A university robotics group needs a six-legged walking robot for research on gaits, mapping and autonomous walking. The group builds its machines in its own small workshop, and students repair them. The robot walks on dry, level indoor floors. It should be a middle-priced machine: cost matters, but not at the price of reliable measurements.

It carries equipment that the group already owns:
- a computer board, 85 × 56 mm, M2.5 holes on 58 × 49 mm, 5 V, 12 W;
- a lidar, 60 mm across and 63 mm high, four M3 on a 44 mm circle, 12 V, 8 W, which sees everything above a plane 42 mm over its mounting face;
- payload plates for a 35 × 25.5 mm grid of 5.5 mm holes, fed at battery voltage, 10 A, through XT60 plugs.

The group's chargers take 7.4 V packs, outside the robot.

One push must cut the power to all legs, which stay dead until a separate reset. In normal use the robot lies down by itself before its legs lose power. A damaged foot or lower leg must come off without opening the body.

| Need | Target or limit |
|---|---|
| Robots a year | 2 |
| Mass without payload | 6.5 kg at most |
| Payload on the deck | 0.5 kg |
| Floor space, also when rising and lying down | 1,000 mm wide, 900 mm long |
| Height, standing | 400 mm at most |
| Clearance under the body | 110 mm at least |
| Walking speed | 0.1 m/s at least |
| Foot lift in a step | 30 mm at least |
| Running time at 60 W mean | 0.5 h |
| Each foot reports ground contact | at 5 N or less |
| Floor seen straight ahead | from 1.4 m before the lidar, or nearer |

The designer's answer:

**What the weight does to one leg**

I size the joints for 6 kg with payload, 59 N. The robot never balances: three feet or more are always down. In a tripod the lone middle leg carries most. With its foot 297 mm from the centreline and the other two at 237 mm on average, it takes 59 × 237 / (237 + 297) = 26 N.

The distance from foot to lift axis then decides the motor:

| Case | Foot from lift axis | Lift torque |
|---|---|---|
| Tripod, feet drawn in, middle leg | 65 to 70 mm | 26 N × 70 mm = 1.8 N m, less about 0.1 for the leg's own weight |
| Tripod, feet wide | 154 mm | about 3.6 N m |
| Rising on six feet | 182 mm | 59/6 × 182 mm = 1.8 N m |
| Stepping the feet in or out, on four | 182 mm | about 2.6 N m, for a second |

So the robot may stand wide, but first draws its feet in to walk.

**Three joints a leg, held on both sides**

| Choice | Taken | Rejected, and why |
|---|---|---|
| Joints per leg | swing, lift, knee | Swing and lift only: over a stroke of ±40 mm at 132 mm out, the middle feet would scrape 6 mm sideways, and the others more |
| Joint support | fork on servo horn and idler bearing | Horn alone: 26 N × 132 mm = 3.4 N m would tilt the servo's shaft |
| Leg directions | front 51° ahead, rear 50° behind | All sideways: the front feet would stand 115 mm less far forward |
| Lift servo | 4.4 N m stall | The 3.2 N m servo of the other joints: its steady 1.07 N m is below the estimated 1.1 N m root mean square of the gait |

The links are 67.4 mm from swing to lift axis, 92.4 mm to the knee and 213 mm to the ball's centre. At mid-stride every foot stands within about 13 mm of the plumb line through its knee. At the stride's end a front or rear foot is 35 mm off, which asks some 15 N × 35 mm = 0.5 N m of the knee, under its steady 1.07. Rising and lying down load it with 1.6 N m, above its steady rating but well under stall.

In the gait, speed is no difficulty. The swing joint turns 34° in 0.6 s, 57°/s of its unloaded 460. The lift joint turns about 30° in 0.3 s, 100°/s of 335.

**One joint, built eighteen times**

A bent cradle holds each servo by its ears and carries the idler screw opposite the horn. The hip is tilted most while the robot steps its feet out on four: 59/4 × 249 mm = 3.7 N m. Over the 49 mm between the idler and the servo's collar this puts 75 N on the 3 × 8 × 4 mm idler bearing, and as much on the servo's own bearing, which may also see the leg's 26 N lengthwise. I have no rating for the latter: the servo's maker must give one, or a servo be run under these loads, before release.

Lift stall twists the web of a coxa fork, 25 mm broad less a 3.2 mm hole: 3 × 4,400 / (21.8 × 2.66²) = 86 MPa of shear, equal to 148 MPa in tension, against a yield of 160. A full pack's 5 N m makes that 168, so this sheet is still too thin. Sheet of 1.9 mm would reach 290 even at 4.4 N m. The knee fork can be 1.9 mm, since its two arms are bolted directly to the shin.

In the femur, the two servos lie tail to tail, cranked by 36°. A 3.42 mm plate joins the cradles. A stall on a full pack, about 5 N m, loads its screws, 14 mm apart, with 5 N m / 14 mm = 357 N each; I estimate that friction holds 540 N.

Body plates and posts end 15.5 mm behind the swing axis. The fork's arm reaches back 12.5 mm, which leaves 3 mm over the ±90° swing.

**A foot that feels the floor**

A rubber ball on a plunger slides 2 mm in a cup and works a sealed switch. Loads go through the plunger's head into the cup's roof, and the switch keeps 0.65 mm of travel in hand. At the switching point two springs give 2 × 0.23 × 3.35 = 1.5 N and the switch 0.75 N. PTFE tape lines the bore against sticking when the shin leans.

**A body that can lie down**

Two 2.28 mm plates stand 60.3 mm apart on six pieces of channel. Two dowels in each set the leg's heading. Printed walls close the ends and the waists between the legs; beside each leg the body stays open for the leads. Four pads with 3 mm sponge soles carry the robot at rest, so the servos need no brakes.

The lidar leans forward by 15.2°. Its lowest ray starts 338 mm above the floor and meets it 338 / tan 15.2° = 1.2 m ahead. Mounted level, it would never see the floor.

**Current, stop and leads**

Half an hour at 60 W takes 30 Wh. With 80 % usable, a 7.4 V, 7,000 mAh pack gives 41 Wh, and still 33 Wh when it has aged to 80 % of its capacity. One of 5,300 mAh, in the same size of case, would give 31 Wh new and 25 Wh aged. At 7.4 V the peak current is 18 × 4 A for the servos, 10 A for the deck and 5 A for the converters: 87 A, behind a 90 A fuse.

The stop button cuts the servo supply, which is then shorted so that the motors brake. A relay keeps it off until reset is pressed.

Lift servo, knee servo and foot plug into extension leads under the femur's crank. These run under the coxa with a loop at each joint and are tied to the body, so no pull reaches the boards.

**Two robots a year: no tooling**

| Pieces | Material | Process | Shape it asks for |
|---|---|---|---|
| Deck, belly plate, lidar's plate | 5052-H32, 2.28 mm | laser | flat, edges broken by 0.3 mm |
| Hip posts | 6063-T6 channel | sawn, drilled | constant section |
| Cradles, coxa forks; knee forks | 5052-H32, 2.66; 1.9 mm | laser and bend | inner radius of one thickness |
| Femur plates | 5052-H32, 3.42 mm | laser, drilled | flat |
| Shins, cups, plungers, covers, nut plates, walls, hatch, pads, battery sleeve, housing | PETG | filament printing | layers along the load where possible, brass inserts |
| Lid | ASA | filament printing | its lidar seat would reach about 70 °C without the plate |
| Window | acrylic | laser | flat |
| Three circuit boards | FR4 | etched, soldered | on standoffs |

Servos, horns, bearings, springs, balls, pack, converters and switches are bought.

By itself the lidar's metal foot would reach 70 °C in a room of 25 °C, and could burn a hand that grips it. At 55 °C it sheds only 8 W × 30 / 45 = 5.3 W. The other 2.7 W, at an estimated 10 W/m²K from black anodised metal, ask 2.7 / (10 × 30) = 0.009 m², or 90 cm². The lid's wedge has 74 cm² free round the lidar, so the aluminium plate between them, 148 × 114 mm, reaches out over the lid's free half and offers 140 cm² on its top alone. The temperature must still be measured before release.

**Order of work**

Each leg is built up from its post, set on its dowels and screwed to the belly plate before the next. Foot leads are plugged in before the leg controller covers their board. Walls, deck, housing and lid follow, the lid with the lidar and its plate already on it, and the pack last, through a rear hatch.

**Check against the brief**

| Target | Verdict |
|---|---|
| 2 a year | met: no piece needs tooling; whether the group's own workshop can laser and bend the sheet, or must order it, is still to be asked |
| 6.5 kg | met by estimate: six legs of 0.40 kg and a body of 3.25 kg make 5.65 kg, over my own first budget of 4.8; with payload that is 6.15 kg, which adds 2.5 % to the joints' loads as worked out for 6 kg |
| 0.5 kg payload | met by calculation, with the feet drawn in and the payload near the centreline: even stepping on four asks 2.6 × 1.025 = 2.7 N m of a lift servo that stalls at 3.8 on a flat pack; the servos' heat when rising is to be tested |
| 1,000 × 900 mm | met: 859 × 761 mm with the feet out to lie down |
| 400 mm high | met: 359 mm |
| 110 mm clearance | met: 116 mm under the soles with the femurs at 25°, where 32° would leave 106 mm; to be measured, since the joints' play may take 3 mm |
| 0.1 m/s | met by calculation: 80 mm in 0.6 s, 0.13 m/s |
| 30 mm foot lift | met by calculation, with nothing in hand: 35 mm at mid-step, less the 2 mm by which a lifted foot drops in its cup; the joints' play, still to be measured, may take 3 mm more, which leaves just 30, so the gait's step should be raised to 40 mm |
| 0.5 h | met by calculation: 41 Wh / 60 W = 0.69 h with a new pack, and 33 Wh / 60 W = 0.55 h with one aged to 80 % of its capacity |
| Contact at 5 N | to be tested: about 2.5 N upright, with the foot's own weight, an estimated 4 N with the shin leaning 40° |
| Floor from 1.4 m | met: 1.2 m |
| Computer, lidar, payload plates, chargers | met: their hole patterns, voltages and sockets are provided |
| Stop and reset | met in the circuit; landing to be tested |
| Lying down by itself | to be tested: the body reaches its pads before the supply drops, with the lift joints at 78° of their 90° |
| Foot and lower leg | met: they unplug outside the body |
| Cost | not costed: bought units, sheet work and printing must be priced before the first build |

Trade-offs, and what they leave open:
- After a stop the body sinks. I estimate a landing at 0.5 m/s, and 1 m/s from a wide stance on a slippery floor. It can crush a finger, so the belly pads are 31 mm deep: with their soles they keep 28 mm open under the hips' idler screws, 5.4 mm below the plate, and 25 mm with the soles pressed flat. Pads of 7.5 mm would keep 5 mm. The force on a finger under a sole itself must still be measured before release, and the sponge made thicker, with the robot standing higher by as much, if it hurts.
- A leg that swings alone meets its neighbour from about 70°; software must keep them apart.
- On a full pack the lift servo can stall at about 5 N m, which takes the coxa fork's web past its yield beside a hole. I don't accept that: the coxa forks must be made of the femur plate's 3.42 mm sheet, with shims to suit, which brings the web to 102 MPa. The M3 × 10 screws that join the webs then end inside their lock nuts, so they need plain nuts and a locking patch. The change adds about 0.08 kg, and lowers the hips' idler screws by 0.8 mm, which comes off the room for a finger.
- A foot that catches a sill under full swing torque may yield the cradle locally at its bend relief. This is unsolved: the stress there must be worked out, and the cradle's sheet thickened or the swing servo's current limited if it passes yield.
- A swing servo's lead ends inside the body, which must be opened to change it.
- A payload higher than about 50 mm at the deck's front edge enters the lidar's view.

design.py (build123d, millimetres) builds the pieces and their assembly, and ends with product, the parts list, where each made piece names the folder of its shop programs. Its other words: bodies: what moves as one, the first standing still; joins: how the copies of a body hold; joints: a tree, each at 0 in the pose drawn; stops: copies that meet at the end of a range; followers: pushed along until they touch; springs: their two ends; cables: drawn only; order: each copy with the way it comes from, and how far; show: about six seconds of the product at work; carries: the load of its use; yearly: how many are made in a year; spec: the ratings, loads, sizes and flows of such a product; drives: what moves each axis; tools: tool points with their payload. Part 1 of 4:

FILE: design.py
"""A six-legged research walker with 18 servos, a computer and a dome lidar. Its front is at -y."""

from collections import defaultdict, namedtuple
from math import acos, atan2, cos, degrees, hypot, radians, sin, sqrt, tan

from build123d import *


# ---------------------------------------------------------------- sizes
# Stock and holes
KNEE_T = 1.9  # knee forks
SHEET = 2.66  # cradles: they reach 100 MPa in a tripod step, and 125 under a servo that stalls on a full pack
BEND_R = SHEET
COXA_T = 2.66  # the webs twist and bend under the lift servo's stall torque, to 150 MPa
PLATE, EDGE_BREAK = 2.28, 0.3  # deck, belly plate and lidar's plate
FEMUR_T = 3.42
M25_HOLE, M3_HOLE, M4_HOLE = 2.7, 3.2, 4.3
CLINCH_M3, CLINCH_M4 = 4.2, 5.4  # holes for self-clinching nuts
CLINCH_M3_H = 1.5
NUT_M3_H, NUT_POCKET = 2.4, {3: 5.8, 4: 7.3}  # a pocket's size across flats
INSERT_HOLE = {2.5: 3.5, 3: 4, 4: 5.6}  # for heat-set inserts
INSERT_M4_L = 5.8
DOWEL_D, DOWEL_L, DOWEL_SEAT, DOWEL_HOLE = 3, 6, 2.98, 3.1  # ISO 2338, pressed into a reamed seat
PEG_D, PEG_H, PEG_HOLE = 3, 2, 3.4  # locate the walls on the belly plate
WALL, THIN_WALL = 2.4, 1.8  # four and three beads

# Leg: links and stance
COXA, FEMUR = 67.4, 92.4
FEMUR_RISE = 25.1  # the line from J2 to J3, above level; it leaves 116 under the pads' soles
CRANK = 18  # each femur servo, off that line
FEMUR_ARM = FEMUR / 2 / cos(radians(CRANK))  # from either axis to the crank's elbow
SHIN_DROP = 82.6  # the tibia's front edge, below level
KNEE_FORK_DROP = 50
ANKLE = (180.4, 47.4)  # from the knee: along the tibia's front edge, and toward it
BALL_D, BALL_DROP = 30, 28.5  # the ball's centre lies this far under the ankle
FOOT_OUT = ANKLE[0] * cos(radians(SHIN_DROP)) + ANKLE[1] * sin(radians(SHIN_DROP))
FOOT_DOWN = ANKLE[0] * sin(radians(SHIN_DROP)) - ANKLE[1] * cos(radians(SHIN_DROP)) + BALL_DROP
TIBIA = hypot(FOOT_OUT, FOOT_DOWN)
KNEE_BEND = FEMUR_RISE + degrees(atan2(FOOT_DOWN, FOOT_OUT))
HIP_Z = BALL_D / 2 + FOOT_DOWN - FEMUR * sin(radians(FEMUR_RISE))
STANCE = COXA + FEMUR * cos(radians(FEMUR_RISE)) + FOOT_OUT
HIPS = {"front": (134, -168, -51), "middle": (165, 2, 0), "rear": (151, 178, 50)}  # right side: x, y, heading
SWING, LIFT, BEND = 90, (-75, 90), (20, 150)  # ranges of J1, J2 from level, and J3; the gait planner keeps neighbouring legs apart

# Fork: z is the joint's axis, with the origin midway between its arms
FORK_W, FORK_B = 56, 25  # 1 wider than a stock fork, so that full nuts fit under the servo
FORK_IN = FORK_W / 2 - KNEE_T
COXA_REACH, KNEE_REACH = COXA / 2, 51.5  # from the axis to the web's back
FORK_BORE = 8  # the large hole of the forks' pattern
BEARING_SEAT = 8.03  # reamed; the idler bearing slides in, and retaining compound holds it
HORN_PCD = 14
WEB_HOLES = 36.6
COXA_ARM_HOLE = 17.3
TIBIA_BOLTS = (18.5, 35.5)

# Standard-size servo, ears 49.5 x 10, spline 25T
SERVO_L, SERVO_W, SERVO_NOSE = 40.4, 20, 10.1
SERVO_MID = SERVO_NOSE - SERVO_L / 2
EAR_L, EAR_T, EAR_X, EAR_Y = 54.5, 2.5, 49.5, 10
EAR_BORE = 3.4
EAR_Z = FORK_IN - 16.7
SERVO_FLOOR, SERVO_SHOULDER, SERVO_CAP, SERVO_COLLAR = EAR_Z - 26.7, EAR_Z + 7.5, EAR_Z + 10, EAR_Z + 11.6
SPLINE_D, SPLINE_TEETH, SPLINE_TOP = 5.9, 25, EAR_Z + 15.4
LEAD_X, LEAD_Z = SERVO_NOSE + 3, SERVO_FLOOR + 4.3
HORN_D, HORN_T, HORN_HUB = 20, 3, 9

# Flanged idler bearing F693ZZ, 3 x 8 x 4: its screw clamps inner ring, shim and cradle flange against a clinch nut on the flange's inside
BEARING_D, BEARING_W, BEARING_RACE, BEARING_SHIELD = 8, 4, 4.6, 6.8
BEARING_FLANGE_D, BEARING_FLANGE_T = 9.5, 0.9  # outside the fork
SHIM_D = 6  # DIN 988; it clears the outer ring and the shield
SHIMS = {COXA_T: ("Shim ring", 1.2), KNEE_T: ("Thin shim ring", 0.5)}  # by the fork's gauge: each leaves the flange a little play, for the scatter of the bends
IDLER_GAP = 1.5  # between fork and cradle

# Servo cradle: x along the servo from its middle, y toward the back, z along the axis
CRADLE_IN = 12.7
CRADLE_OUT = CRADLE_IN + SHEET
CRADLE_FOOT = IDLER_GAP - FORK_IN  # outer face of the idler flange
CRADLE_HALF, CRADLE_TOP = 20, 13
CRADLE_END, TAB_W = 30, 9.4  # the tabs are 1.4 wider than a stock bracket's, which leaves a full web beside the hole at each root
TAB_TIP, TAB_LOW, TAB_R = -9.5, -15.5, 3
FLANGE_TIP, FLANGE_R = -12, 4
CRADLE_ROWS, CRADLE_BORE = (0, -10.3), 7  # the two rows of holes in the back, and its large holes
CROSS_R = HORN_PCD / 2
FEMUR_BOLT = 21.2  # from the axis to the side plate's screws
TAIL = SERVO_MID - EAR_X / 2  # the ear that lies away from the axis

# Femur
FEMUR_B, FEMUR_GAP, FEMUR_R = 24, 17.2, 5  # the knee fork passes by 0.7 at full bend, and rests on the plate 2.5 degrees further on
COVER_T, COVER_W, COVER_GAP = 3, 30, 28.5
RIB_Z, RIB_TOP, RIB_DEEP, RIB_HOLES = 3, EAR_Z - SHEET - 0.15, 17, (-3, 8)
RIB_WING, RIB_PLAY, RIB_LEDGE = (-10.5, 9.7), 0.5, 4.5  # the rib reaches under the tail tabs and holds their nuts, where no spanner has room
TIE_Y, TIE_W, TIE_T = -12, 2.5, 0.9  # a tie through the rib holds the couplings
COUPLING_L, COUPLING_T, COUPLING_GRIP, COUPLING_DEEP = 25, 4, 6, 9  # a plug in its socket
COUPLING_W = {"Servo": 10, "Foot": 6.6}
COUPLING_Y = -17.6
COUPLINGS = {  # kind, and place across the femur
    "J3": ("Servo", RIB_Z - COUPLING_W["Servo"] / 2),
    "J2": ("Servo", RIB_Z - 1.5 * COUPLING_W["Servo"]),
    "foot": ("Foot", RIB_Z - 2 * COUPLING_W["Servo"] - COUPLING_W["Foot"] / 2),
}
LEAD_D, WIRE_D = 1.3, 0.8  # a flat servo lead's thickness, and a foot's wire
LEAD_ROOM = 1.6  # between the coxa's tie and its fork
HIP_TIE_U = -25  # a tie round the J1 servo anchors the leg's four leads to the body

# Tibia: x down its front edge from the knee, z toward that edge
TIBIA_T, TIBIA_HEAD_R, ANKLE_R = 5, 12, 10.7
TIBIA_FRONT = ANKLE[1] + ANKLE_R
TIBIA_ELBOW = 57
TIBIA_SHOULDER, TIBIA_HOCK = (38.4, 47.4), (61, 22)
TIBIA_RAIL = TIBIA_FRONT - 8.7
TIBIA_TRIANGLE = ((45, 38.5), (55, 46), (55, 27.5))
RUNG_X, RUNG_T, RUNG_BACK = 103, 5.5, 37.2
TIE_LUG, TIE_TUNNEL, TIE_LUGS = (7, 4, 2.8), (3, 1.3), ((150, 38.2), (70, 27.7))  # inside the rear struts; the foot's wires are tied to them
UPPER_WINDOW = ((64, TIBIA_RAIL), (64, 31.4), (RUNG_X, RUNG_BACK), (RUNG_X, TIBIA_RAIL))
LOWER_WINDOW = ((110, TIBIA_RAIL), (110, 38.2), (167, 45.8), (167, TIBIA_RAIL))
TIBIA_LEAN, ANKLE_FLAT, ANKLE_IN = 52, 168, 17.3  # between these two places the sides lean in, to that half width
KEY_W, KEY_H = 10.4, 1.2  # keeps the cup from turning

# Foot: the origin is the ankle
CUP_D, CUP_BORE, CUP_TOP, CUP_RIM, CUP_ROOF, CUP_BOSS = 25, 21, 7.7, -13.7, 6.2, 16
COLLAR_D, COLLAR_W = 18, 3  # at the end of each boss
PLUNGER_D, PLUNGER_FOOT, FOOT_TRAVEL = 20, -15, 2
LINER_T, LINER_B = 0.25, 19  # PTFE tape in the bore: a shin that leans by 40 degrees still switches at 4 N, under half of its load
CUP_SLOT = 2.6  # open to the rim, so that the switch's wires slide in with the plunger
STEM_D, STEM_L = 11, 16
SWITCH_L, SWITCH_H, SWITCH_T, SWITCH_OFFSET = 13.3, 7, 5.3, 4
SWITCH_FREE, SWITCH_CLICK, SWITCH_STROKE = 3.7, 0.8, 2.1  # its button's height at rest, and the travel to its switching point and to its end
SWITCH_IN = (SWITCH_CLICK + SWITCH_STROKE) / 2  # a loaded foot leaves 0.65 to either
SWITCH_PRESSED = SWITCH_FREE - SWITCH_IN
SPRING_D, SPRING_WIRE, SPRING_FITTED, SPRING_FREE, SPRING_X = 4, 0.3, 8, 12, 6.6
SWITCH_PINS, FOOT_LEAD_Z = 5.08, -7.5

# Hip post and body plates; u runs out along a leg from J1, w across it toward the servo horns
POST_H, POST_B, POST_T, POST_L = 60.325, 19.05, 3.175, 30  # channel 2 3/8 x 3/4 x 1/8 inch
POST_FOOT = CRADLE_FOOT - 0.5  # from J2
LOBE_U, LOBE_W = -15.5, (-13, CRADLE_OUT + POST_B)
POST_BOLTS, POST_BOLT_W = (-23.5, -37), 24
POST_DOWELS = [(u, LOBE_W[1] - 4) for u in (LOBE_U - 4, LOBE_U - POST_L + 4)]  # they set the leg's heading
NUT_PLATE_T, NUT_PLATE_SCREW = 2, (-20.2, POST_FOOT + 50)
FLOOR_Z = HIP_Z + POST_FOOT
DECK_Z = FLOOR_Z + POST_H
DECK_TOP = DECK_Z + PLATE
END_FLAT, END_SLANT, END_HALF = 59.5, 11.5, 90
END_BOLTS, END_PEG = (52, 80), 66
BAY_R, BAY_X, BAY_Y = 182, 124, (-61, 79)  # the waists between the legs
SIDE_HALF, SIDE_BOLTS, SIDE_PEGS = 42.5, (-32, 0, 32), (-25, 25)
BOLT_INSET = 5
GRID_PITCH, GRID_FRONT, GRID_HOLE = (35, 25.5), -131, 5.5
DECK_SLOT = (-94, 7.5, 12, 19)
DECK_WINDOWS = ((-35, 88.5, 66, 115), (47, 88.5, 78, 115))  # under the housing: x, y, width, length
BELLY_WINDOWS = (  # for weight and air; under the battery, the foot board and the controller's supply joints the plate is whole
    (0, -137, 60, 17),
    (0, -86, 48, 52),
    (0, -5, 64, 24),
    (70, -60, 72, 32),
    (-70, -72, 72, 56),
    (76, 53, 68, 156),
    (-76, 53, 68, 156),
)
XT60_PLACES = ((-96, -10, 0), (106, -123, 90))
XT60_BODY, XT60_BOLTS, XT60_PITCH = (15.6, 7.8), 22, 7.2
IMU_Y, IMU_BOLTS, IMU_GAP = -18, 20.3, 3

# End walls, window and display
END_T, LEDGE, LEDGE_H = 3, 2 * BOLT_INSET, 7.5
WINDOW, WINDOW_R, WINDOW_T, WINDOW_Z, WINDOW_LAND = (91, 28), 5, 1.5, 30.5, 2.5
LCD_BOARD, LCD_BEZEL, LCD_BOLTS, LCD_DEPTH = (80, 36, 1.6), (71.3, 24.3, 7.6), (75, 31), 11  # 1602 module
DOOR_W, DOOR_H = 90, 52  # finger and thumb pass on either side of the pack, and reach its plug
HATCH, HATCH_BOLTS, HATCH_Z = (116, 56), 104, 28

# Belly pads
PAD, PAD_PLACE, PAD_BOLTS = (64, 30, 31), (73.5, 29), 36  # deep enough for a finger under the hips' idler screws; place: x, and distance from the plate's end
SOLE_T, SOLE_INSET = 3, 1  # sponge rubber: four soles take up a landing at 0.5 m/s in 2 mm
CLEARANCE = FLOOR_Z - PLATE - PAD[2] - SOLE_T

# Battery, 2S in the standard hard case with its own lead and XT90 plug, and its sleeve
BATTERY = (47, 139, 25)
BATTERY_LEADS, BATTERY_LEAD_Z = {-1: -18, 1: -9}, 18  # where minus and plus leave its end
BATTERY_INSET, BATTERY_GRIP = 24, 20  # room for the lead's bow behind it, and the length that stands out of the sleeve
SLEEVE_WALL, SLEEVE_PLAY = 1.2, 0.8
SLEEVE_W, SLEEVE_H = BATTERY[0] + 2 * SLEEVE_WALL + SLEEVE_PLAY, BATTERY[2] + SLEEVE_WALL + SLEEVE_PLAY
SLEEVE_L = WALL + BATTERY[1] - BATTERY_GRIP
FUNNEL_L, FUNNEL_RISE = 30, 3  # the sleeve's mouth opens to the doorway's width
SLEEVE_LUG_X, SLEEVE_LUGS = SLEEVE_W / 2 + 4, (22, 76)
CUSHION = (40, 10, 2)  # foam 3 thick, as the hatch squeezes it
CUSHION_Z = 7

# Male-female standoffs under the foot board
STUDDED_M = 3  # both threads, major diameter
STUDDED_PITCH = 0.5  # thread pitch
STUDDED_L = 6  # length of the hexagon, the height that it gives
STUDDED_STUD = 6  # stud length
STUDDED_AF = 5.5  # width across flats
STUDDED_DEPTH = 4.5  # female thread depth

# Boards: the leg controller stands over the foot board at the front right corner
BOARD_T, BOARD_R, BOARD_GAP, POWER_GAP = 1.6, 3, 25, 35
FOOT_BOARD_Z, BOARD_Z, POWER_Z = FLOOR_Z + STUDDED_L, FLOOR_Z + BOARD_GAP, FLOOR_Z + POWER_GAP
CONTROLLER, CONTROLLER_Y = (210, 98), -78
FOOT_BOARD = (72, 46)
FOOT_BOARD_MID = ((CONTROLLER[0] - FOOT_BOARD[0]) / 2, CONTROLLER_Y - (CONTROLLER[1] - FOOT_BOARD[1]) / 2)  # flush with the controller's front and right edges
POWER_BOARD, POWER_Y = (80, 68), 87  # over the battery, with its inlet behind the hatch
CONTROLLER_HOLES = [*[(side * x, y) for side in (1, -1) for x, y in ((83, -31.5), (46, 43), (87, 43))], (0, -45)]
FOOT_BOARD_HOLES = [(-31.5, -18.5), (-31.5, 18.5), (31.5, 18.5), (31.5, 0)]
POST_WAY, POST_WAY_D = (CONTROLLER_HOLES[0][0] - FOOT_BOARD_MID[0], CONTROLLER_HOLES[0][1] + CONTROLLER_Y - FOOT_BOARD_MID[1]), 8  # a post of the controller passes through the foot board
POWER_HOLES = [(x, y) for x in (-35, 35) for y in (-29, 12)]
LEG_PLUG_X, LEG_PLUG_Y = {"J1": 50, "J2": 60, "J3": 70}, {"front": -30, "middle": -15.5, "rear": -1}
CONTROLLER_PLUGS = {  # kind, place, turn
    "stop": ("Signal", (36, 20), 0),
    "reset": ("Signal", (46, 20), 0),
    "feet": ("Link", (96, 22), -90),
    "payload": ("Box", (87, -43.5), 0),
}
PIGTAIL_AT, PIGTAIL_PITCH, PIGTAIL_HOLE = (-23, 33.5), 14, 4.4  # the controller's supply lead is soldered through the board
POWER_PLUGS = {
    "battery": ("XT90", (20, 22), 0),
    "legs": ("XT90", (-20, -22), 180),
    "left socket": ("XT30", (-1, -29), 0),
    "right socket": ("XT30", (11, -29), 180),
    "computer": ("XT30", (23.5, -29), 0),
    "switch": ("Signal", (-22, 27), 0),
}
LEG_PLUGS = {(side, station, name): ("Servo", (side * x, y), 0) for side in (1, -1) for station, y in LEG_PLUG_Y.items() for name, x in LEG_PLUG_X.items()}
FEET, FOOT_PLUG_PITCH, FOOT_PLUG_Y = [(side, station, "foot") for side in (-1, 1) for station in HIPS], 8.6, 18.5
FOOT_PLUGS = {**{foot: ("Signal", ((k - 2.5) * FOOT_PLUG_PITCH, FOOT_PLUG_Y), 0) for k, foot in enumerate(FEET)}, "controller": ("Link", (25.5, -12), -90)}
USB_AT = (0, 14)  # the mouth of the microcontroller's socket
Connector = namedtuple("Connector", "width depth height pins pitch pin hole plug rows", defaults=[1])
CONNECTORS = {
    "Servo": Connector(8.1, 5.8, 11.7, 3, 2.54, 0.64, 1.2, 16),  # Molex KK 254
    "Signal": Connector(7.4, 5.7, 7, 2, 2.5, 0.64, 1, 9),  # JST XH
    "Link": Connector(12.4, 5.7, 7, 4, 2.5, 0.64, 1, 9),  # JST XH
    "Box": Connector(33, 8.9, 9, 10, 2.54, 0.64, 1, None, 2),  # DIN 41651, left open for a payload's ribbon
    "XT30": Connector(10.2, 5.2, 7, 2, 5, 2, 1.8, 13),
    "XT90": Connector(20.8, 10.4, 27, 2, 10.9, 4.5, 3.8, 45),  # XT90PW, which lies on the board
}
SHROUD = 0.6
BOX_WALL, BOX_FLOOR, BOX_KEY = 1.2, 2.5, 4.5
XT90_BACK, XT90_DEEP = 2.5, 12  # from its pins to its back, and the depth of its mouth

# Computer housing
HOUSING, HOUSING_AT, HOUSING_CORNER = (188, 132, 54.5), (8.5, 88.5), 3.5
LID_H, LID_EDGE, LID_BOLT_INSET = 5.5, 1.5, 5.5
LID_HOLE = 3.8  # wide for M3: two prints of this length differ by up to 0.7
LIP_H, LIP_T, LIP_PLAY = 2, 1.8, 0.3  # locates the lid
HOUSING_BOLTS = (164, 108)
PORTS, PORTS_X, PORTS_Z = (56, 20), -38.3, 12.4
GX_X, GX_Z = 13.5, 32
VENT_BOX, VENT_Z, VENT_PITCH, VENT_W = (106, 34), 28, 11.6, 4
WEDGE_X, WEDGE_Y, WEDGE_SLOPE = (2, 82), (-61, 62.5), 15.2
LIDAR_D, LIDAR_BASE, LIDAR_DOME, LIDAR_GROOVES, LIDAR_UP = 60, 42, 21, 30, 77.5
LIDAR_GROOVE = (2.8, 1.5, 31)  # width, depth, height
LIDAR_PCD, LIDAR_LEAD = 44, 16
LIDAR_PLATE, LIDAR_PLATE_MID = (148, 114), (-36, -13)  # 140 cm2 stay free round the lidar; the lid's screws stay in reach
PI, PI_BOLTS, PI_BOLT_Y, PI_FRONT, HAT_GAP = (56, 85, 1.6), (49, 58), 23.5, -60.8, 16  # Raspberry Pi 5, M2.5 on 58 x 49
PI_Z = PORTS_Z + 0.6
HAT_L = 65
HAT_SOCKETS = {"Network": (-11, 16, 13.5, 21), "USB-A": (9, 14.5, 7, 14)}  # at its back edge: x, width, height, depth
DATA_PLUGS = {"Network": ((11.7, 6.6, 12), (13, 9, 16)), "USB-A": ((12, 4.5, 9), (15, 7, 20)), "USB-C": ((8.3, 2.4, 6.2), (12, 6, 11))}  # nose and grip: width, height, length
PI_HEADER_X, PI_INLET_Y, PI_INLET = PI_BOLTS[0] / 2, PI[1] - 11.2, (7.4, 9, 3.2)  # seen from the ports, the 40 pins are on the right and the USB-C inlet on the left
PI_LAMPS, PI_LAMP = (-5.6, 5.6), (2.6, 1, 2)  # in the network socket's face
COOLER_PINS = ((16, 33), (-16, 75))
USB_ROWS, USB_TONGUE = (3.6, 12), (11.2, 13, 1.9)
PI_SOCKETS = ((-17.8, 16, 13.5, 21), (1.1, 14.5, 15.6, 17.5), (19, 14.5, 15.6, 17.5))  # x, width, height, depth
CONVERTER, CONVERTER_BOLTS, CONVERTER_Z, CONVERTER_PLACES = (46, 24), 40, 6, ((48, -28), (48, 8))
ROCKER_AT, ROCKER_CUT, STOP_AT, STOP_HOLE, STOP_TRAVEL = (62, 27), (19.2, 12.9), (20, 27), 16.2, 4  # in the back wall
RESET_AT, RESET_D, RESET_TRAVEL, RESET_TABS, RESET_DEEP = (-68, 24), 12, 1.5, 5, 23  # well away from the stop button

UP = (Align.CENTER, Align.CENTER, Align.MIN)
DOWN = (Align.CENTER, Align.CENTER, Align.MAX)


# ---------------------------------------------------------------- places in plan
def polar(length, angle, origin=(0, 0)):
    return (origin[0] + length * cos(radians(angle)), origin[1] + length * sin(radians(angle)))


def by_hip(station, u, w):
    """A point in plan, beside the right leg of that station."""
    x, y, heading = HIPS[station]
    return polar(w, heading + 90, polar(u, heading, (x, y)))


def both_sides(points):
    return [(side * x, y) for side in (1, -1) for x, y in points]


def corners(width, length):
    return [(a * width / 2, b * length / 2) for a in (-1, 1) for b in (-1, 1)]


def slant(x):
    """How far an end of the body stands out at x."""
    return max(abs(x) - END_FLAT, 0) * tan(radians(END_SLANT))


def lobe_root(station, w, bay_y):
    """Where a lobe's side runs into the waist."""
    x, y = by_hip(station, 0, w)
    dx, dy = x - BAY_X - BAY_R, y - bay_y
    along = dx * cos(radians(HIPS[station][2])) + dy * sin(radians(HIPS[station][2]))
    return by_hip(station, -along - sqrt(along**2 - dx**2 - dy**2 + BAY_R**2), w)


def along_walls(end, side):
    """The places in plan of points that each end wall, and each side wall, has."""
    return [p for x, y in end for p in ((x, FRONT_Y + y), (x, REAR_Y - y))] + both_sides([(BAY_X + x, mid + y) for mid in BAY_Y for x, y in side])


NOSE, STERN = by_hip("front", LOBE_U, LOBE_W[0]), by_hip("rear", LOBE_U, LOBE_W[1])
FRONT_Y, REAR_Y = NOSE[1] + slant(NOSE[0]), STERN[1] - slant(STERN[0])
END_WALL_BOLTS, END_WALL_PEGS = (both_sides([(x, BOLT_INSET - slant(x)) for x in places]) for places in (END_BOLTS, [END_PEG]))
SIDE_WALL_BOLTS, SIDE_WALL_PEGS = ([(BAY_R - sqrt((BAY_R + BOLT_INSET) ** 2 - y * y), y) for y in places] for places in (SIDE_BOLTS, SIDE_PEGS))
WALL_BOLTS, WALL_PEGS = along_walls(END_WALL_BOLTS, SIDE_WALL_BOLTS), along_walls(END_WALL_PEGS, SIDE_WALL_PEGS)
HIP_BOLTS = both_sides([by_hip(station, u, POST_BOLT_W) for station in HIPS for u in POST_BOLTS])
HIP_DOWELS = both_sides([by_hip(station, u, w) for station in HIPS for u, w in POST_DOWELS])
GRID = [(i * GRID_PITCH[0], GRID_FRONT + j * GRID_PITCH[1]) for i in range(-3, 4) for j in range(5) if (i, j) != (3, 0) and (j < 4 or abs(i) > 1)]
PADS = [(side * PAD_PLACE[0], y + way * (PAD_PLACE[1] - slant(PAD_PLACE[0])), -side * way * END_SLANT) for side in (1, -1) for y, way in ((FRONT_Y, 1), (REAR_Y, -1))]
PAD_HOLES = [polar(way * PAD_BOLTS / 2, turn, (x, y)) for x, y, turn in PADS for way in (1, -1)]
SLEEVE_Y = REAR_Y - BATTERY_INSET - BATTERY[1] - WALL
SLEEVE_HOLES = both_sides([(SLEEVE_LUG_X, SLEEVE_Y + y) for y in SLEEVE_LUGS])
CONTROLLER_POSTS, POWER_POSTS = ([(x, mid + y) for x, y in holes] for holes, mid in ((CONTROLLER_HOLES, CONTROLLER_Y), (POWER_HOLES, POWER_Y)))
FOOT_BOARD_POSTS = [(FOOT_BOARD_MID[0] + x, FOOT_BOARD_MID[1] + y) for x, y in FOOT_BOARD_HOLES]
PIGTAIL_HOLES = {pole: (PIGTAIL_AT[0] - pole * PIGTAIL_PITCH / 2, PIGTAIL_AT[1]) for pole in (1, -1)}
HOUSING_HOLES = [(HOUSING_AT[0] + x, HOUSING_AT[1] + y) for x, y in corners(*HOUSING_BOLTS)]
LID_BOLTS = corners(HOUSING[0] - 2 * LID_BOLT_INSET, HOUSING[1] - 2 * LID_BOLT_INSET)
PI_HOLES = [(x, PI_BOLT_Y + PI_BOLTS[1] / 2 + y) for x, y in corners(*PI_BOLTS)]
TONGUES = [(x, -2, PI[2] + z + 1.2) for x, *_ in PI_SOCKETS[1:] for z in USB_ROWS]
PI_POSTS = [(PORTS_X + x, PI_FRONT + y) for x, y in PI_HOLES]
CONVERTER_POSTS = [(x + way * CONVERTER_BOLTS / 2, y) for x, y in CONVERTER_PLACES for way in (-1, 1)]
WEDGE_FACE = Plane((sum(WEDGE_X) / 2, WEDGE_Y[0], LID_H), x_dir=(1, 0, 0), z_dir=(0, -sin(radians(WEDGE_SLOPE)), cos(radians(WEDGE_SLOPE))))
LIDAR_SEAT = WEDGE_FACE.location * Pos(0, LIDAR_UP)
INLET_MOUTH = Plane((3 - (PI[0] + PI_INLET[0]) / 2, PI_INLET_Y, PI[2] + PI_INLET[2] / 2), x_dir=(0, 1, 0), z_dir=(-1, 0, 0)).location
HAT_BACK = PI_BOLT_Y + (PI_BOLTS[1] + HAT_L) / 2
HAT_MOUTHS = {kind: Plane((x, HAT_BACK, PI[2] + height / 2), x_dir=(1, 0, 0), z_dir=(0, 1, 0)).location for kind, (x, _, height, _) in HAT_SOCKETS.items()}
XT90_MOUTH = Plane((0, CONNECTORS["XT90"].height - XT90_BACK, CONNECTORS["XT90"].depth / 2), x_dir=(1, 0, 0), z_dir=(0, 1, 0))
LAMPS = [(PI_SOCKETS[0][0] + x, -2.5, PI[2] + 1.9) for x in PI_LAMPS]
LIDAR_BOLTS = [polar(LIDAR_PCD / 2, 45 + 90 * k) for k in range(4)]
HORN_BOLTS = [polar(HORN_PCD / 2, 90 * k) for k in range(4)]
EAR_BOLTS = [(SERVO_MID + x, y) for x, y in corners(EAR_X, EAR_Y)]
TAIL_BOLTS = EAR_BOLTS[:2]
POST_M4 = [(TAIL, CRADLE_ROWS[1])]  # u, and height over J2
POST_M3 = [(2 * SERVO_MID, CROSS_R), (2 * SERVO_MID, -CROSS_R), (TAIL, CRADLE_ROWS[0])]
FEMUR_BOLTS = both_sides([polar(way * CROSS_R, 90 - CRANK, polar(FEMUR_ARM - FEMUR_BOLT, -CRANK)) for way in (1, -1)])
BACK_PATTERNS = [(SERVO_MID, CRADLE_ROWS[0]), (-SERVO_MID, CRADLE_ROWS[0]), (0, CRADLE_ROWS[1])]
BACK_HOLES = [  # x, z, diameter
    *[(x, z, CRADLE_BORE) for x, z in BACK_PATTERNS],
    *[(x + u, z + v, M3_HOLE) for x, z in BACK_PATTERNS for u, v in HORN_BOLTS],
    *[(way * EAR_X / 2, z, d) for way in (1, -1) for z, d in zip(CRADLE_ROWS, (M3_HOLE, M4_HOLE))],
]
FLANGE_HOLES = [  # drilled after bending, since they lie near the bend: x, y, diameter
    *[(x, y, M4_HOLE) for x, y in corners(2 * (FEMUR_BOLT + SERVO_MID), 2 * CROSS_R)],
    *[(way * SERVO_MID, 0, CLINCH_M3) for way in (1, -1)],
    *[(way * (SERVO_MID + CROSS_R), 0, M3_HOLE) for way in (1, -1)],
]


# ---------------------------------------------------------------- brackets
def fork_arm_holes(reach):
    return [(x, M4_HOLE) for x in TIBIA_BOLTS] if reach == KNEE_REACH else [(COXA_ARM_HOLE, M3_HOLE)]


def fork(reach, t):
    """A U of sheet, bent at a radius of one thickness, that closes a joint: one arm on the horn, the other on the idler bearing."""
    with BuildPart() as part:
        with BuildSketch(Plane.XZ) as section:
            with Locations((reach, 0)):
                Rectangle(reach + FORK_B, 2 * (FORK_IN + t), align=(Align.MAX, Align.CENTER))
            fillet(section.vertices().group_by(Axis.X)[-1], 2 * t)
            with Locations((reach - t, 0)):
                RectangleRounded(2 * reach + FORK_B, 2 * FORK_IN, t, align=(Align.MAX, Align.CENTER), mode=Mode.SUBTRACT)
        extrude(amount=FORK_B, both=True)
        with BuildSketch():
            Circle(FORK_B / 2)
            Rectangle(reach + 1, FORK_B, align=(Align.MIN, Align.CENTER))
            Circle(BEARING_SEAT / 2, mode=Mode.SUBTRACT)
            with Locations(*HORN_BOLTS):
                Circle(M3_HOLE / 2, mode=Mode.SUBTRACT)
            for x, d in fork_arm_holes(reach):
                with Locations((x, 0)):
                    Circle(d / 2, mode=Mode.SUBTRACT)
        extrude(amount=FORK_W, both=True, mode=Mode.INTERSECT)
        with BuildSketch(Plane.YZ.offset(reach)):
            if reach == KNEE_REACH:  # the coxa's webs carry the whole leg, and stay whole between their screws
                Circle(FORK_BORE / 2)
            with Locations(*HORN_BOLTS, (0, WEB_HOLES / 2), (0, -WEB_HOLES / 2)):
                Circle(M3_HOLE / 2)
        extrude(amount=-t, mode=Mode.SUBTRACT)
    return part.part


def make_coxa_fork():
    return fork(COXA_REACH, COXA_T)


def make_knee_fork():
    return fork(KNEE_REACH, KNEE_T)


def cradle_back(holes=BACK_HOLES):
    """The flat of the cradle's back, between its bends: x along the servo, y along its axis."""
    low, high = CRADLE_FOOT + SHEET + BEND_R, EAR_Z - SHEET - BEND_R
    relief = CRADLE_END - TAB_W - SHEET / 2
    with BuildSketch() as back:
        half = [(CRADLE_HALF, low), (CRADLE_HALF, TAB_LOW), (CRADLE_END, TAB_LOW), (CRADLE_END, high), (relief, high), (relief, CRADLE_TOP)]
        Polygon(*half, *[(-x, y) for x, y in reversed(half)], align=None)
        with Locations(*both_sides([(relief, CRADLE_TOP)])):
            SlotCenterToCenter(2 * (CRADLE_TOP - high), SHEET, rotation=90, mode=Mode.SUBTRACT)
        fillet(back.vertices().group_by(Axis.Y)[-1], FLANGE_R)
        fillet([v for v in back.vertices() if abs(v.Y - TAB_LOW) < 0.01], TAB_R)
        for x, z, d in holes:
            with Locations((x, z)):
                Circle(d / 2, mode=Mode.SUBTRACT)
    return back.sketch


def cradle_flange():
    """The flat of the idler flange, from its bend to its tip."""
    with BuildSketch() as flange:
        with Locations((0, FLANGE_TIP)):
            Rectangle(2 * CRADLE_HALF, CRADLE_IN - BEND_R - FLANGE_TIP, align=(Align.CENTER, Align.MIN))
        fillet(flange.vertices().group_by(Axis.Y)[0], FLANGE_R)
    return flange.sketch


def cradle_tabs():
    """The flats of the two tabs that carry the servo's ears."""
    with BuildSketch() as tabs:
        with Locations(*both_sides([(CRADLE_END - TAB_W / 2, TAB_TIP)])):
            Rectangle(TAB_W, CRADLE_IN - BEND_R - TAB_TIP, align=(Align.CENTER, Align.MIN))
        fillet(tabs.vertices().group_by(Axis.Y)[0], TAB_R)
        with Locations(*corners(EAR_X, EAR_Y)):
            Circle(M3_HOLE / 2, mode=Mode.SUBTRACT)
    return tabs.sketch


def make_servo_cradle():
    back, flange, tabs = cradle_back(), cradle_flange(), cradle_tabs()
    bends = [(0, CRADLE_HALF, CRADLE_FOOT + SHEET + BEND_R, Align.MAX), *[(way * (CRADLE_END - TAB_W / 2), TAB_W / 2, EAR_Z - SHEET - BEND_R, Align.MIN) for way in (1, -1)]]
    with BuildPart() as part:
        extrude(Plane.XZ.offset(-CRADLE_IN) * back, amount=SHEET, dir=(0, 1, 0))
        for x, half, z, quarter in bends:
            with BuildSketch(Plane.YZ.offset(x)):
                with Locations((CRADLE_IN - BEND_R, z)):
                    Circle(BEND_R + SHEET)
                    Circle(BEND_R, mode=Mode.SUBTRACT)
                    Rectangle(2 * (BEND_R + SHEET), 2 * (BEND_R + SHEET), align=(Align.MIN, quarter), mode=Mode.INTERSECT)
            extrude(amount=half, both=True)
        extrude(Pos(Z=CRADLE_FOOT) * flange, amount=SHEET, dir=(0, 0, 1))
        extrude(Pos(Z=EAR_Z) * tabs, amount=SHEET, dir=(0, 0, -1))
        for x, y, d in FLANGE_HOLES:
            with Locations((x, y, CRADLE_FOOT)):
                Cylinder(d / 2, SHEET, align=UP, mode=Mode.SUBTRACT)
    return part.part


def chevron(length, low, high):
    """Corners of a strip that follows the femur's crank, from its elbow to length on each side."""
    top, bottom = (polar(off, 90 - CRANK, polar(length, -CRANK)) for off in (high, low))
    return [(0, low / cos(radians(CRANK))), bottom, top, (0, high / cos(radians(CRANK))), (-top[0], top[1]), (-bottom[0], bottom[1])]


def make_femur_plate():
    with BuildPart() as part:
        with BuildSketch() as outline:
            Polygon(*chevron(FEMUR_ARM - FEMUR_GAP, -FEMUR_B / 2, FEMUR_B / 2), align=None)
            fillet(outline.vertices(), FEMUR_R)
            with Locations(*FEMUR_BOLTS):
                Circle(M4_HOLE / 2, mode=Mode.SUBTRACT)
        extrude(amount=FEMUR_T)
    return part.part


def make_femur_cover():
    rib = FEMUR_ARM + SERVO_MID - CRADLE_END - 0.8  # fills the wedge between the two cradles
    wing = FEMUR_ARM + SERVO_NOSE - SERVO_L - RIB_PLAY
    nuts = [Rot(Z=-side * CRANK) * Pos(side * (FEMUR_ARM + x), y) for side in (1, -1) for x, y in TAIL_BOLTS]
    with BuildPart() as part:
        with BuildSketch() as section:
            Polygon(*chevron(FEMUR_ARM - COVER_GAP, CRADLE_OUT, CRADLE_OUT + COVER_T), align=None)
            fillet(section.vertices().sort_by(Axis.Y)[-1], 5)
        extrude(amount=COVER_W / 2, both=True)
        with BuildSketch(Plane.XY.offset(RIB_Z)):
            Polygon(*chevron(rib, -RIB_DEEP, CRADLE_OUT + 1), align=None)
            Polygon(*chevron(wing, *RIB_WING), align=None)
            with Locations(*[(0, y) for y in (*RIB_HOLES, TIE_Y)]):
                Circle(M3_HOLE / 2, mode=Mode.SUBTRACT)
            with Locations(*nuts):
                Circle(RIB_LEDGE / 2, mode=Mode.SUBTRACT)
        extrude(amount=RIB_TOP - RIB_Z)
        with BuildSketch(Plane.XY.offset(RIB_TOP)):
            with Locations(*nuts):
                RegularPolygon(NUT_POCKET[3] / 2, 6, major_radius=False, rotation=30)
        extrude(amount=-NUT_M3_H, mode=Mode.SUBTRACT)
        x, y = polar(CRADLE_OUT, 90 - CRANK, polar(FEMUR_ARM + TAIL, -CRANK))
        for side in (1, -1):
            with Locations(Plane((side * x, y, CRADLE_ROWS[1]), z_dir=(side * sin(radians(CRANK)), cos(radians(CRANK)), 0))):
                Cylinder(M4_HOLE / 2, 3 * COVER_T, mode=Mode.SUBTRACT)
    return part.part


def hip_post(side):
    """A length of channel that stands between the plates and carries the J1 cradle; the origin is on J1, level with J2."""
    middle = POST_FOOT + POST_H / 2
    with BuildPart() as part:
        with BuildSketch(Plane.YZ.offset(LOBE_U)):
            with Locations((CRADLE_OUT, middle)):
                Rectangle(POST_B, POST_H, align=(Align.MIN, Align.CENTER))
            with Locations((CRADLE_OUT + POST_T, middle)):
                Rectangle(POST_B, POST_H - 2 * POST_T, align=(Align.MIN, Align.CENTER), mode=Mode.SUBTRACT)
        extrude(amount=-POST_L)
        with BuildSketch(Plane.XZ):
            with Locations(*POST_M4):
                Circle(M4_HOLE / 2)
            with Locations(*POST_M3, NUT_PLATE_SCREW):
                Circle(M3_HOLE / 2)
        extrude(amount=-CRADLE_OUT - POST_T, mode=Mode.SUBTRACT)
        with Locations(*[(u, POST_BOLT_W, middle) for u in POST_BOLTS]):
            Cylinder(CLINCH_M4 / 2, POST_H, mode=Mode.SUBTRACT)
        with Locations(*[(u, w, POST_FOOT) for u, w in POST_DOWELS]):
            Cylinder(DOWEL_SEAT / 2, POST_T, align=UP, mode=Mode.SUBTRACT)
        if side < 0:
            mirror(about=Plane.XZ, mode=Mode.REPLACE)
    return part.part


def make_right_hip_post():
    return hip_post(1)


def make_left_hip_post():
    return hip_post(-1)


def make_nut_plate():
    """Lies in the post and keeps the cradle's four nuts from turning."""
    low, high = POST_FOOT + POST_T + 3, POST_FOOT + POST_H - POST_T - 3
    with BuildPart() as part:
        with BuildSketch():
            with Locations((LOBE_U, low)):
                RectangleRounded(POST_L, high - low, 1, align=(Align.MAX, Align.MIN))
            for places, d in ((POST_M4, 4), (POST_M3, 3)):
                with Locations(*places):
                    RegularPolygon(NUT_POCKET[d] / 2, 6, major_radius=False, rotation=30, mode=Mode.SUBTRACT)
            with Locations(NUT_PLATE_SCREW):
                Circle(M3_HOLE / 2, mode=Mode.SUBTRACT)
        extrude(amount=NUT_PLATE_T / 2, both=True)
    return part.part


# ---------------------------------------------------------------- tibia and foot
def tangent(point, centre, radius, turn):
    """Where a line from the point touches the circle; turn picks the side."""
    dx, dy = point[0] - centre[0], point[1] - centre[1]
    return polar(radius, degrees(atan2(dy, dx) + turn * acos(radius / hypot(dx, dy))), centre)


def tie_lug(x, z, side=1):
    """A place on the inner face of a rear strut, with its x down the strut and its z inward."""
    lean = (ANKLE_IN - FORK_W / 2) / (ANKLE_FLAT - TIBIA_LEAN)
    run, rise = (a - b for a, b in zip(*TIE_LUGS))
    return Plane((x, side * (FORK_W / 2 + lean * (x - TIBIA_LEAN)), z), x_dir=(run, side * lean * run, rise), z_dir=(lean, -side, 0)).location


def make_tibia():
    bolts = [polar(x, SHIN_DROP - KNEE_FORK_DROP) for x in TIBIA_BOLTS]
    hock, elbow, toe = TIBIA_HOCK, (TIBIA_ELBOW, TIBIA_FRONT), (ANKLE[0], TIBIA_FRONT)
    head = tangent(TIBIA_SHOULDER, bolts[0], TIBIA_HEAD_R, 1), tangent(hock, bolts[0], TIBIA_HEAD_R, -1)
    heel = tangent(hock, ANKLE, ANKLE_R, 1)
    inner = [(-5, FORK_W / 2), (TIBIA_LEAN, FORK_W / 2), (ANKLE_FLAT, ANKLE_IN), (ANKLE[0] + 15, ANKLE_IN)]
    cup_axis = SHIN_DROP - 90
    with BuildPart() as part:
        with BuildSketch(Plane.XZ) as side:
            with BuildLine():
                Polyline(toe, elbow, TIBIA_SHOULDER, head[0])
                ThreePointArc(head[0], polar(TIBIA_HEAD_R, 200, bolts[0]), head[1])
                Polyline(head[1], hock, heel)
                ThreePointArc(heel, polar(ANKLE_R, 0, ANKLE), toe)
            make_face()
            fillet([v for v in side.vertices() if any(hypot(v.X - x, v.Y - z) < 0.01 for x, z in (hock, elbow, TIBIA_SHOULDER))], 8)
        extrude(amount=-FORK_W)
        with BuildSketch() as lean:
            Polygon(*inner, *[(x, y + TIBIA_T) for x, y in reversed(inner)], align=None)
            fillet(lean.vertices().filter_by_position(Axis.X, 0, ANKLE[0]), 20)
        extrude(amount=2 * TIBIA_FRONT, both=True, mode=Mode.INTERSECT)
        outer = [f for f in part.faces() if f.normal_at().Y > 0.9]
        rim = [e for f in outer for e in f.edges() if sum(e in g.edges() for g in outer) == 1]
        chamfer(rim, 0.8)
        with BuildSketch(Plane.XZ) as windows:
            for window in (TIBIA_TRIANGLE, UPPER_WINDOW, LOWER_WINDOW):
                Polygon(*window, align=None)
            fillet(windows.vertices().group_by(Axis.X)[-1], 1.5)
            with Locations(*bolts):
                Circle(M4_HOLE / 2)
        extrude(amount=-FORK_W, mode=Mode.SUBTRACT)
        with BuildSketch(Plane.XZ.offset(-ANKLE_IN)):
            with Locations(Location(polar(-CUP_BOSS / 2 - 0.3, cup_axis, ANKLE), cup_axis)):
                Rectangle(CUP_BOSS + ANKLE_R, KEY_W + 0.3, align=(Align.MIN, Align.CENTER))
        extrude(amount=-KEY_H, mode=Mode.SUBTRACT)
        with Locations(Plane((ANKLE[0], ANKLE_IN + TIBIA_T, ANKLE[1]), z_dir=(0, 1, 0))):
            CounterSinkHole(M4_HOLE / 2, 4.5, TIBIA_T, 90)
        with Locations((RUNG_X, 0, RUNG_BACK)):
            Box(RUNG_T, FORK_W / 2 - 2, TIBIA_RAIL - RUNG_BACK + 1, align=(Align.MIN, Align.MIN, Align.MIN))
        with Locations(*[tie_lug(x, z) for x, z in TIE_LUGS]):
            Box(TIE_LUG[0], TIE_LUG[1], 2 * TIE_LUG[2])
            Box(TIE_TUNNEL[0], TIE_LUG[1], TIE_TUNNEL[1], align=UP, mode=Mode.SUBTRACT)
        mirror(about=Plane.XZ)
    return part.part


def make_foot_cup():
    with BuildPart() as part:
        with Locations((0, 0, CUP_RIM)):
            Cylinder(CUP_D / 2, CUP_TOP - CUP_RIM, align=UP)
        chamfer(part.edges().filter_by(GeomType.CIRCLE), 0.5)
        with BuildSketch(Plane.XZ) as boss:
            Circle(CUP_BOSS / 2)
            with Locations((0, CUP_TOP)):
                Rectangle(CUP_BOSS, CUP_BOSS, align=(Align.CENTER, Align.MIN), mode=Mode.SUBTRACT)
        extrude(amount=ANKLE_IN, both=True)
        with BuildSketch(*[Plane.XZ.offset(side * (ANKLE_IN - COLLAR_W / 2)) for side in (1, -1)]):
            Circle(COLLAR_D / 2)
            with Locations((0, CUP_TOP)):  # flush with the roof, on which the cup is printed
                Rectangle(COLLAR_D, COLLAR_D, align=(Align.CENTER, Align.MIN), mode=Mode.SUBTRACT)
        extrude(amount=COLLAR_W / 2, both=True)
        ends = part.faces().filter_by(Plane.XZ).sort_by(Axis.Y)
        chamfer(ends[0].edges() + ends[-1].edges(), 0.5)  # leads the cup in between the tibia's sides
        with BuildSketch(Plane.XZ):
            add(boss.sketch_local)
            Rectangle(KEY_W, CUP_BOSS + 1, mode=Mode.INTERSECT)
        extrude(amount=ANKLE_IN + KEY_H, both=True)
        with Locations((0, 0, CUP_ROOF)):
            Cylinder(CUP_BORE / 2, CUP_D, align=DOWN, mode=Mode.SUBTRACT)
        with Locations((0, 0, CUP_RIM)):
            Cone(CUP_BORE / 2 + 0.5, CUP_BORE / 2, 0.5, align=UP, mode=Mode.SUBTRACT)
        for side in (1, -1):
            with Locations(Plane((0, side * (ANKLE_IN + KEY_H), 0), z_dir=(0, side, 0))):
                CounterBoreHole(M4_HOLE / 2, INSERT_HOLE[4] / 2, 6.5, ANKLE_IN)
        with BuildSketch(Plane.YZ):
            with Locations((0, CUP_RIM)):
                SlotCenterToCenter(2 * (FOOT_LEAD_Z - CUP_RIM), CUP_SLOT, rotation=90)
        extrude(amount=-CUP_D, mode=Mode.SUBTRACT)
    return part.part


def make_foot_liner():
    """A length of tape as it lies in the cup: its ends flank the wires' slot, and the ankle screws pass through it and keep it there"""
    with BuildPart() as part:
        with BuildSketch(Plane.XY.offset(CUP_ROOF - 0.3)):
            Circle(CUP_BORE / 2)
            Circle(CUP_BORE / 2 - LINER_T, mode=Mode.SUBTRACT)
            Rectangle(CUP_D, CUP_SLOT, align=(Align.MAX, Align.CENTER), mode=Mode.SUBTRACT)
        extrude(amount=-LINER_B)
        with BuildSketch(Plane.XZ):
            Circle(2.5)
        extrude(amount=CUP_D, both=True, mode=Mode.SUBTRACT)
    return part.part

def make_foot_plunger():
    """Slides in the cup until its head bears on the roof. The contact switch and the ends of its wires are potted in it"""
    seat = CUP_ROOF - SWITCH_PRESSED - SWITCH_H
    with BuildPart() as part:
        with Locations((0, 0, PLUNGER_FOOT)):
            Cylinder(PLUNGER_D / 2, CUP_ROOF - PLUNGER_FOOT, align=UP)
            Cylinder(STEM_D / 2, STEM_L, align=DOWN)
        rims = part.edges().filter_by(GeomType.CIRCLE).group_by(Axis.Z)
        chamfer(rims[0] + rims[-1], 0.5)
        chamfer(part.edges().filter_by(GeomType.CIRCLE).filter_by(lambda e: e.radius > STEM_D / 2 + 1).sort_by(Axis.Z)[0], 2)
        with Locations((0, 0, seat)):
            Box(SWITCH_T + 0.4, SWITCH_L + 0.4, CUP_D, align=UP, mode=Mode.SUBTRACT)
            Box(SWITCH_T + 0.4, SWITCH_L - 1.4, 6.4, align=DOWN, mode=Mode.SUBTRACT)
        with Locations(*[(way * SPRING_X, 0, CUP_ROOF) for way in (1, -1)]):
            Hole(SPRING_D / 2 + 0.25, SPRING_FITTED)
        with Locations(Plane((0, 0, FOOT_LEAD_Z), z_dir=(-1, 0, 0))):
            Cylinder(1.7, CUP_D, align=UP, mode=Mode.SUBTRACT)
        for way in (1, -1):  # the ankle screws' tips run in these slots
            with BuildSketch(Plane.XZ.offset(way * (ANKLE_IN + TIBIA_T - 14.4))):
                with Locations((0, (FOOT_TRAVEL - 0.3) / 2 - 0.1)):
                    SlotCenterToCenter(FOOT_TRAVEL - 0.1, 4.6, rotation=90)
            extrude(amount=way * 4, mode=Mode.SUBTRACT)
    return part.part


def make_foot_ball():
    top = BALL_DROP + PLUNGER_FOOT
    with BuildPart() as part:
        with BuildSketch(Plane.XZ):
            with BuildLine():
                rim = (sqrt(BALL_D**2 / 4 - top**2), top)
                ThreePointArc((0, -BALL_D / 2), (BALL_D / 2, 0), rim)
                Polyline(rim, (STEM_D / 2 + 0.05, top), (STEM_D / 2 + 0.05, top - STEM_L), (0, top - STEM_L), (0, -BALL_D / 2))
            make_face()
        revolve()
    return part.part


def make_foot_spring():
    return ring(SPRING_D, SPRING_D - 2 * SPRING_WIRE, SPRING_FITTED)


# ---------------------------------------------------------------- body
def body_outline():
    """Six lobes with waists between them, and the holes that both plates share."""
    lobes = {station: [by_hip(station, LOBE_U, w) for w in LOBE_W] for station in HIPS}
    roots = [lobe_root("front", LOBE_W[1], BAY_Y[0]), lobe_root("middle", LOBE_W[0], BAY_Y[0]), lobe_root("middle", LOBE_W[1], BAY_Y[1]), lobe_root("rear", LOBE_W[0], BAY_Y[1])]
    with BuildSketch() as outline:
        with BuildLine():
            Polyline((0, FRONT_Y), (END_FLAT, FRONT_Y), *lobes["front"], roots[0])
            ThreePointArc(roots[0], (BAY_X, BAY_Y[0]), roots[1])
            Polyline(roots[1], *lobes["middle"], roots[2])
            ThreePointArc(roots[2], (BAY_X, BAY_Y[1]), roots[3])
            Polyline(roots[3], *lobes["rear"], (END_FLAT, REAR_Y), (0, REAR_Y))
            mirror(about=Plane.YZ)
        make_face()
        tips = both_sides([p for pair in lobes.values() for p in pair])
        fillet([v for v in outline.vertices() if any(hypot(v.X - x, v.Y - y) < 0.01 for x, y in tips)], 1.5)
        with Locations(*WALL_BOLTS, *HIP_BOLTS):
            Circle(M4_HOLE / 2, mode=Mode.SUBTRACT)
    return outline.sketch


def deck_flat():
    outline = body_outline()
    with BuildSketch() as flat:
        add(outline)
        with Locations(*GRID):
            Circle(GRID_HOLE / 2, mode=Mode.SUBTRACT)
        with Locations(*HOUSING_HOLES):
            Circle(CLINCH_M3 / 2, mode=Mode.SUBTRACT)
        with Locations(*both_sides([(IMU_BOLTS / 2, IMU_Y)])):
            Circle(M3_HOLE / 2, mode=Mode.SUBTRACT)
        for x, y, turn in XT60_PLACES:
            with Locations(Location((x, y), turn)):
                RectangleRounded(XT60_BODY[0] + 0.4, XT60_BODY[1] + 0.4, 1, mode=Mode.SUBTRACT)
                with GridLocations(XT60_BOLTS, 0, 2, 1):
                    Circle(M25_HOLE / 2, mode=Mode.SUBTRACT)
        for (x, y, width, length), r in ((DECK_SLOT, 1), *[(window, 8) for window in DECK_WINDOWS]):
            with Locations((x, y)):
                RectangleRounded(width, length, r, mode=Mode.SUBTRACT)
    return flat.sketch


def belly_flat():
    outline = body_outline()
    with BuildSketch() as flat:
        add(outline)
        for places, d in (([*PAD_HOLES, *SLEEVE_HOLES, *FOOT_BOARD_POSTS, *CONTROLLER_POSTS, *POWER_POSTS], M3_HOLE), (HIP_DOWELS, DOWEL_HOLE), (WALL_PEGS, PEG_HOLE)):
            with Locations(*places):
                Circle(d / 2, mode=Mode.SUBTRACT)
        for x, y, width, length in BELLY_WINDOWS:
            with Locations((x, y)):
                RectangleRounded(width, length, 8, mode=Mode.SUBTRACT)
    return flat.sketch


def rims(face):
    """The outline and the cut-outs of a plate, which hands and cables meet."""
    return [wire for wire in (*face.inner_wires(), face.outer_wire()) if len(wire.edges()) > 1]


def open_holes(face):
    """The holes of a plate that no screw's head covers."""
    return [wire for wire in face.inner_wires() if round(wire.bounding_box().size.X, 2) in (GRID_HOLE, DOWEL_HOLE, PEG_HOLE)]


def body_plate(flat):
    with BuildPart() as part:
        extrude(flat, amount=PLATE, dir=(0, 0, 1))
        chamfer([edge for face in part.faces().filter_by(Plane.XY) for wire in rims(face) + open_holes(face) for edge in wire.edges()], EDGE_BREAK)
    return part.part


def make_deck():
    return body_plate(deck_flat())


def make_belly_plate():
    return body_plate(belly_flat())


def insert_holes(points, z, d, depth, way=1):
    """Holes for heat-set inserts, into the face at z that looks up (way 1) or down (way -1)."""
    with Locations(*[(x, y, z) for x, y in points]):
        Cylinder(INSERT_HOLE[d] / 2, depth, align=DOWN if way > 0 else UP, mode=Mode.SUBTRACT)


def peg():
    with BuildPart() as part:
        Cylinder(PEG_D / 2, PEG_H, align=DOWN)
        chamfer(part.edges().sort_by(Axis.Z)[0], 0.5)
    return part.part


def end_wall():
    """The wall across an end of the body, with a ledge for the inserts along its top and its foot; its face is at y = 0."""
    path = [(x, -slant(x)) for x in (-END_HALF, -END_FLAT, END_FLAT, END_HALF)]
    slope = LEDGE - END_T
    rows = [(0, LEDGE), (LEDGE_H, LEDGE), (LEDGE_H + slope, END_T), (POST_H - LEDGE_H - slope, END_T), (POST_H - LEDGE_H, LEDGE), (POST_H, LEDGE)]
    pin = peg()
    with BuildPart() as part:
        for z, depth in rows:
            with BuildSketch(Plane.XY.offset(z)):
                Polygon(*path, *[(x, y + depth) for x, y in reversed(path)], align=None)
        loft(ruled=True)
        with Locations(*END_WALL_PEGS):
            add(pin)
        insert_holes(END_WALL_BOLTS, 0, 4, 7, -1)
        insert_holes(END_WALL_BOLTS, POST_H, 4, 7)
    return part.part


def make_front_wall():
    wall = end_wall()
    with BuildPart() as part:
        add(wall)
        with BuildSketch(Plane.XZ):
            with Locations((0, WINDOW_Z)):
                RectangleRounded(WINDOW[0] + 0.4, WINDOW[1] + 0.4, WINDOW_R + 0.2)
        extrude(amount=-WINDOW_T, mode=Mode.SUBTRACT)
        with BuildSketch(Plane.XZ):
            with Locations((0, WINDOW_Z)):
                RectangleRounded(WINDOW[0] - 2 * WINDOW_LAND, WINDOW[1] - 2 * WINDOW_LAND, WINDOW_R - WINDOW_LAND)
        extrude(amount=-END_T, mode=Mode.SUBTRACT)
        with Locations(*[Plane((x, LCD_DEPTH, WINDOW_Z + z), z_dir=(0, 1, 0)) for x, z in corners(*LCD_BOLTS)]):  # the display's posts
            Cylinder(2.7, LCD_DEPTH - END_T + 0.5, align=DOWN)
            Hole(0.85, 6.5)
    return part.part


def make_rear_wall():
    """As the front wall, with the battery's doorway"""
    wall = end_wall()
    with BuildPart() as part:
        add(wall)
        with Locations(*[(way * HATCH_BOLTS / 2, END_T - 1, LEDGE_H) for way in (1, -1)]):
            Box(HATCH_BOLTS - DOOR_W, LEDGE - END_T + 1, POST_H - 2 * LEDGE_H, align=(Align.CENTER, Align.MIN, Align.MIN))
        Box(DOOR_W, 3 * LEDGE, DOOR_H, align=UP, mode=Mode.SUBTRACT)
        with Locations(*[Plane((way * HATCH_BOLTS / 2, 0, HATCH_Z), z_dir=(0, -1, 0)) for way in (1, -1)]):
            Hole(INSERT_HOLE[3] / 2, 7)
    return part.part


def make_hatch():
    """Shuts the doorway, in which its rim locates it; a cushion on its boss keeps the battery home"""
    with BuildPart() as part:
        with BuildSketch():
            RectangleRounded(*HATCH, 3)
            with GridLocations(HATCH_BOLTS, 0, 2, 1):
                Circle(1.7, mode=Mode.SUBTRACT)
        extrude(amount=-WALL)
        with BuildSketch():
            with Locations((0, DOOR_H / 2 - HATCH_Z)):
                Rectangle(DOOR_W - 2 * LIP_PLAY, DOOR_H - 2 * LIP_PLAY)
                Rectangle(DOOR_W - 2 * (LIP_PLAY + LIP_T), DOOR_H - 2 * (LIP_PLAY + LIP_T), mode=Mode.SUBTRACT)
        extrude(amount=LIP_H)
        chamfer(part.faces().sort_by(Axis.Z)[-1].outer_wire().edges(), 0.6)
        with Locations((0, CUSHION_Z - HATCH_Z)):
            Box(CUSHION[0], CUSHION[1], BATTERY_INSET - CUSHION[2], align=UP)
    return part.part


def make_side_wall():
    """Follows a waist of the plates; the middle of its hollow face is at the origin."""
    boss, pin = BOLT_INSET, peg()
    with BuildPart() as part:
        with Locations(*SIDE_WALL_BOLTS, *SIDE_WALL_PEGS):
            Cylinder(boss - 0.2, LEDGE_H + 1, align=UP)
        with Locations(*SIDE_WALL_PEGS):
            add(pin)
        with Locations(*[(x, y, POST_H) for x, y in SIDE_WALL_BOLTS]):
            Cylinder(boss - 0.2, LEDGE_H + 1, align=DOWN)
        for x, y in SIDE_WALL_BOLTS:  # a rib over each lower boss
            with BuildSketch(Plane.XZ.offset(-y)):
                Polygon((x + boss - 1, LEDGE_H), (x + boss - 1, LEDGE_H + 3 * boss), (x - boss + 0.6, LEDGE_H), align=None)
            extrude(amount=WALL / 2, both=True)
        with BuildSketch():
            with Locations((BAY_R, 0)):
                Circle(BAY_R + THIN_WALL)
                Circle(BAY_R, mode=Mode.SUBTRACT)
            Rectangle(30, 2 * SIDE_HALF, mode=Mode.INTERSECT)
        extrude(amount=POST_H)
        insert_holes(SIDE_WALL_BOLTS, 0, 4, 7, -1)
        insert_holes(SIDE_WALL_BOLTS, POST_H, 4, 7)
    return part.part


def make_window():
    with BuildPart() as part:
        with BuildSketch():
            RectangleRounded(*WINDOW, WINDOW_R)
        extrude(amount=WINDOW_T)
    return part.part


def make_belly_pad():
    """The robot rests on four of these when its power is off."""
    posts = [(way * PAD_BOLTS / 2, 0) for way in (1, -1)]
    with BuildPart() as part:
        with BuildSketch():
            RectangleRounded(PAD[0], PAD[1], 2)
        extrude(amount=-PAD[2])
        chamfer(part.faces().sort_by(Axis.Z)[0].edges(), SOLE_INSET)
        with BuildSketch():
            RectangleRounded(PAD[0] - 2 * WALL, PAD[1] - 2 * WALL, 1)
            with Locations(*posts):
                Circle(4.5, mode=Mode.SUBTRACT)
                Rectangle(THIN_WALL, PAD[1], mode=Mode.SUBTRACT)
        extrude(amount=WALL - PAD[2], mode=Mode.SUBTRACT)
        insert_holes(posts, 0, 3, 7)
    return part.part


def make_pad_sole():
    with BuildPart() as part:
        with BuildSketch():
            RectangleRounded(PAD[0] - 2 * SOLE_INSET, PAD[1] - 2 * SOLE_INSET, 1)
        extrude(amount=-SOLE_T)
    return part.part
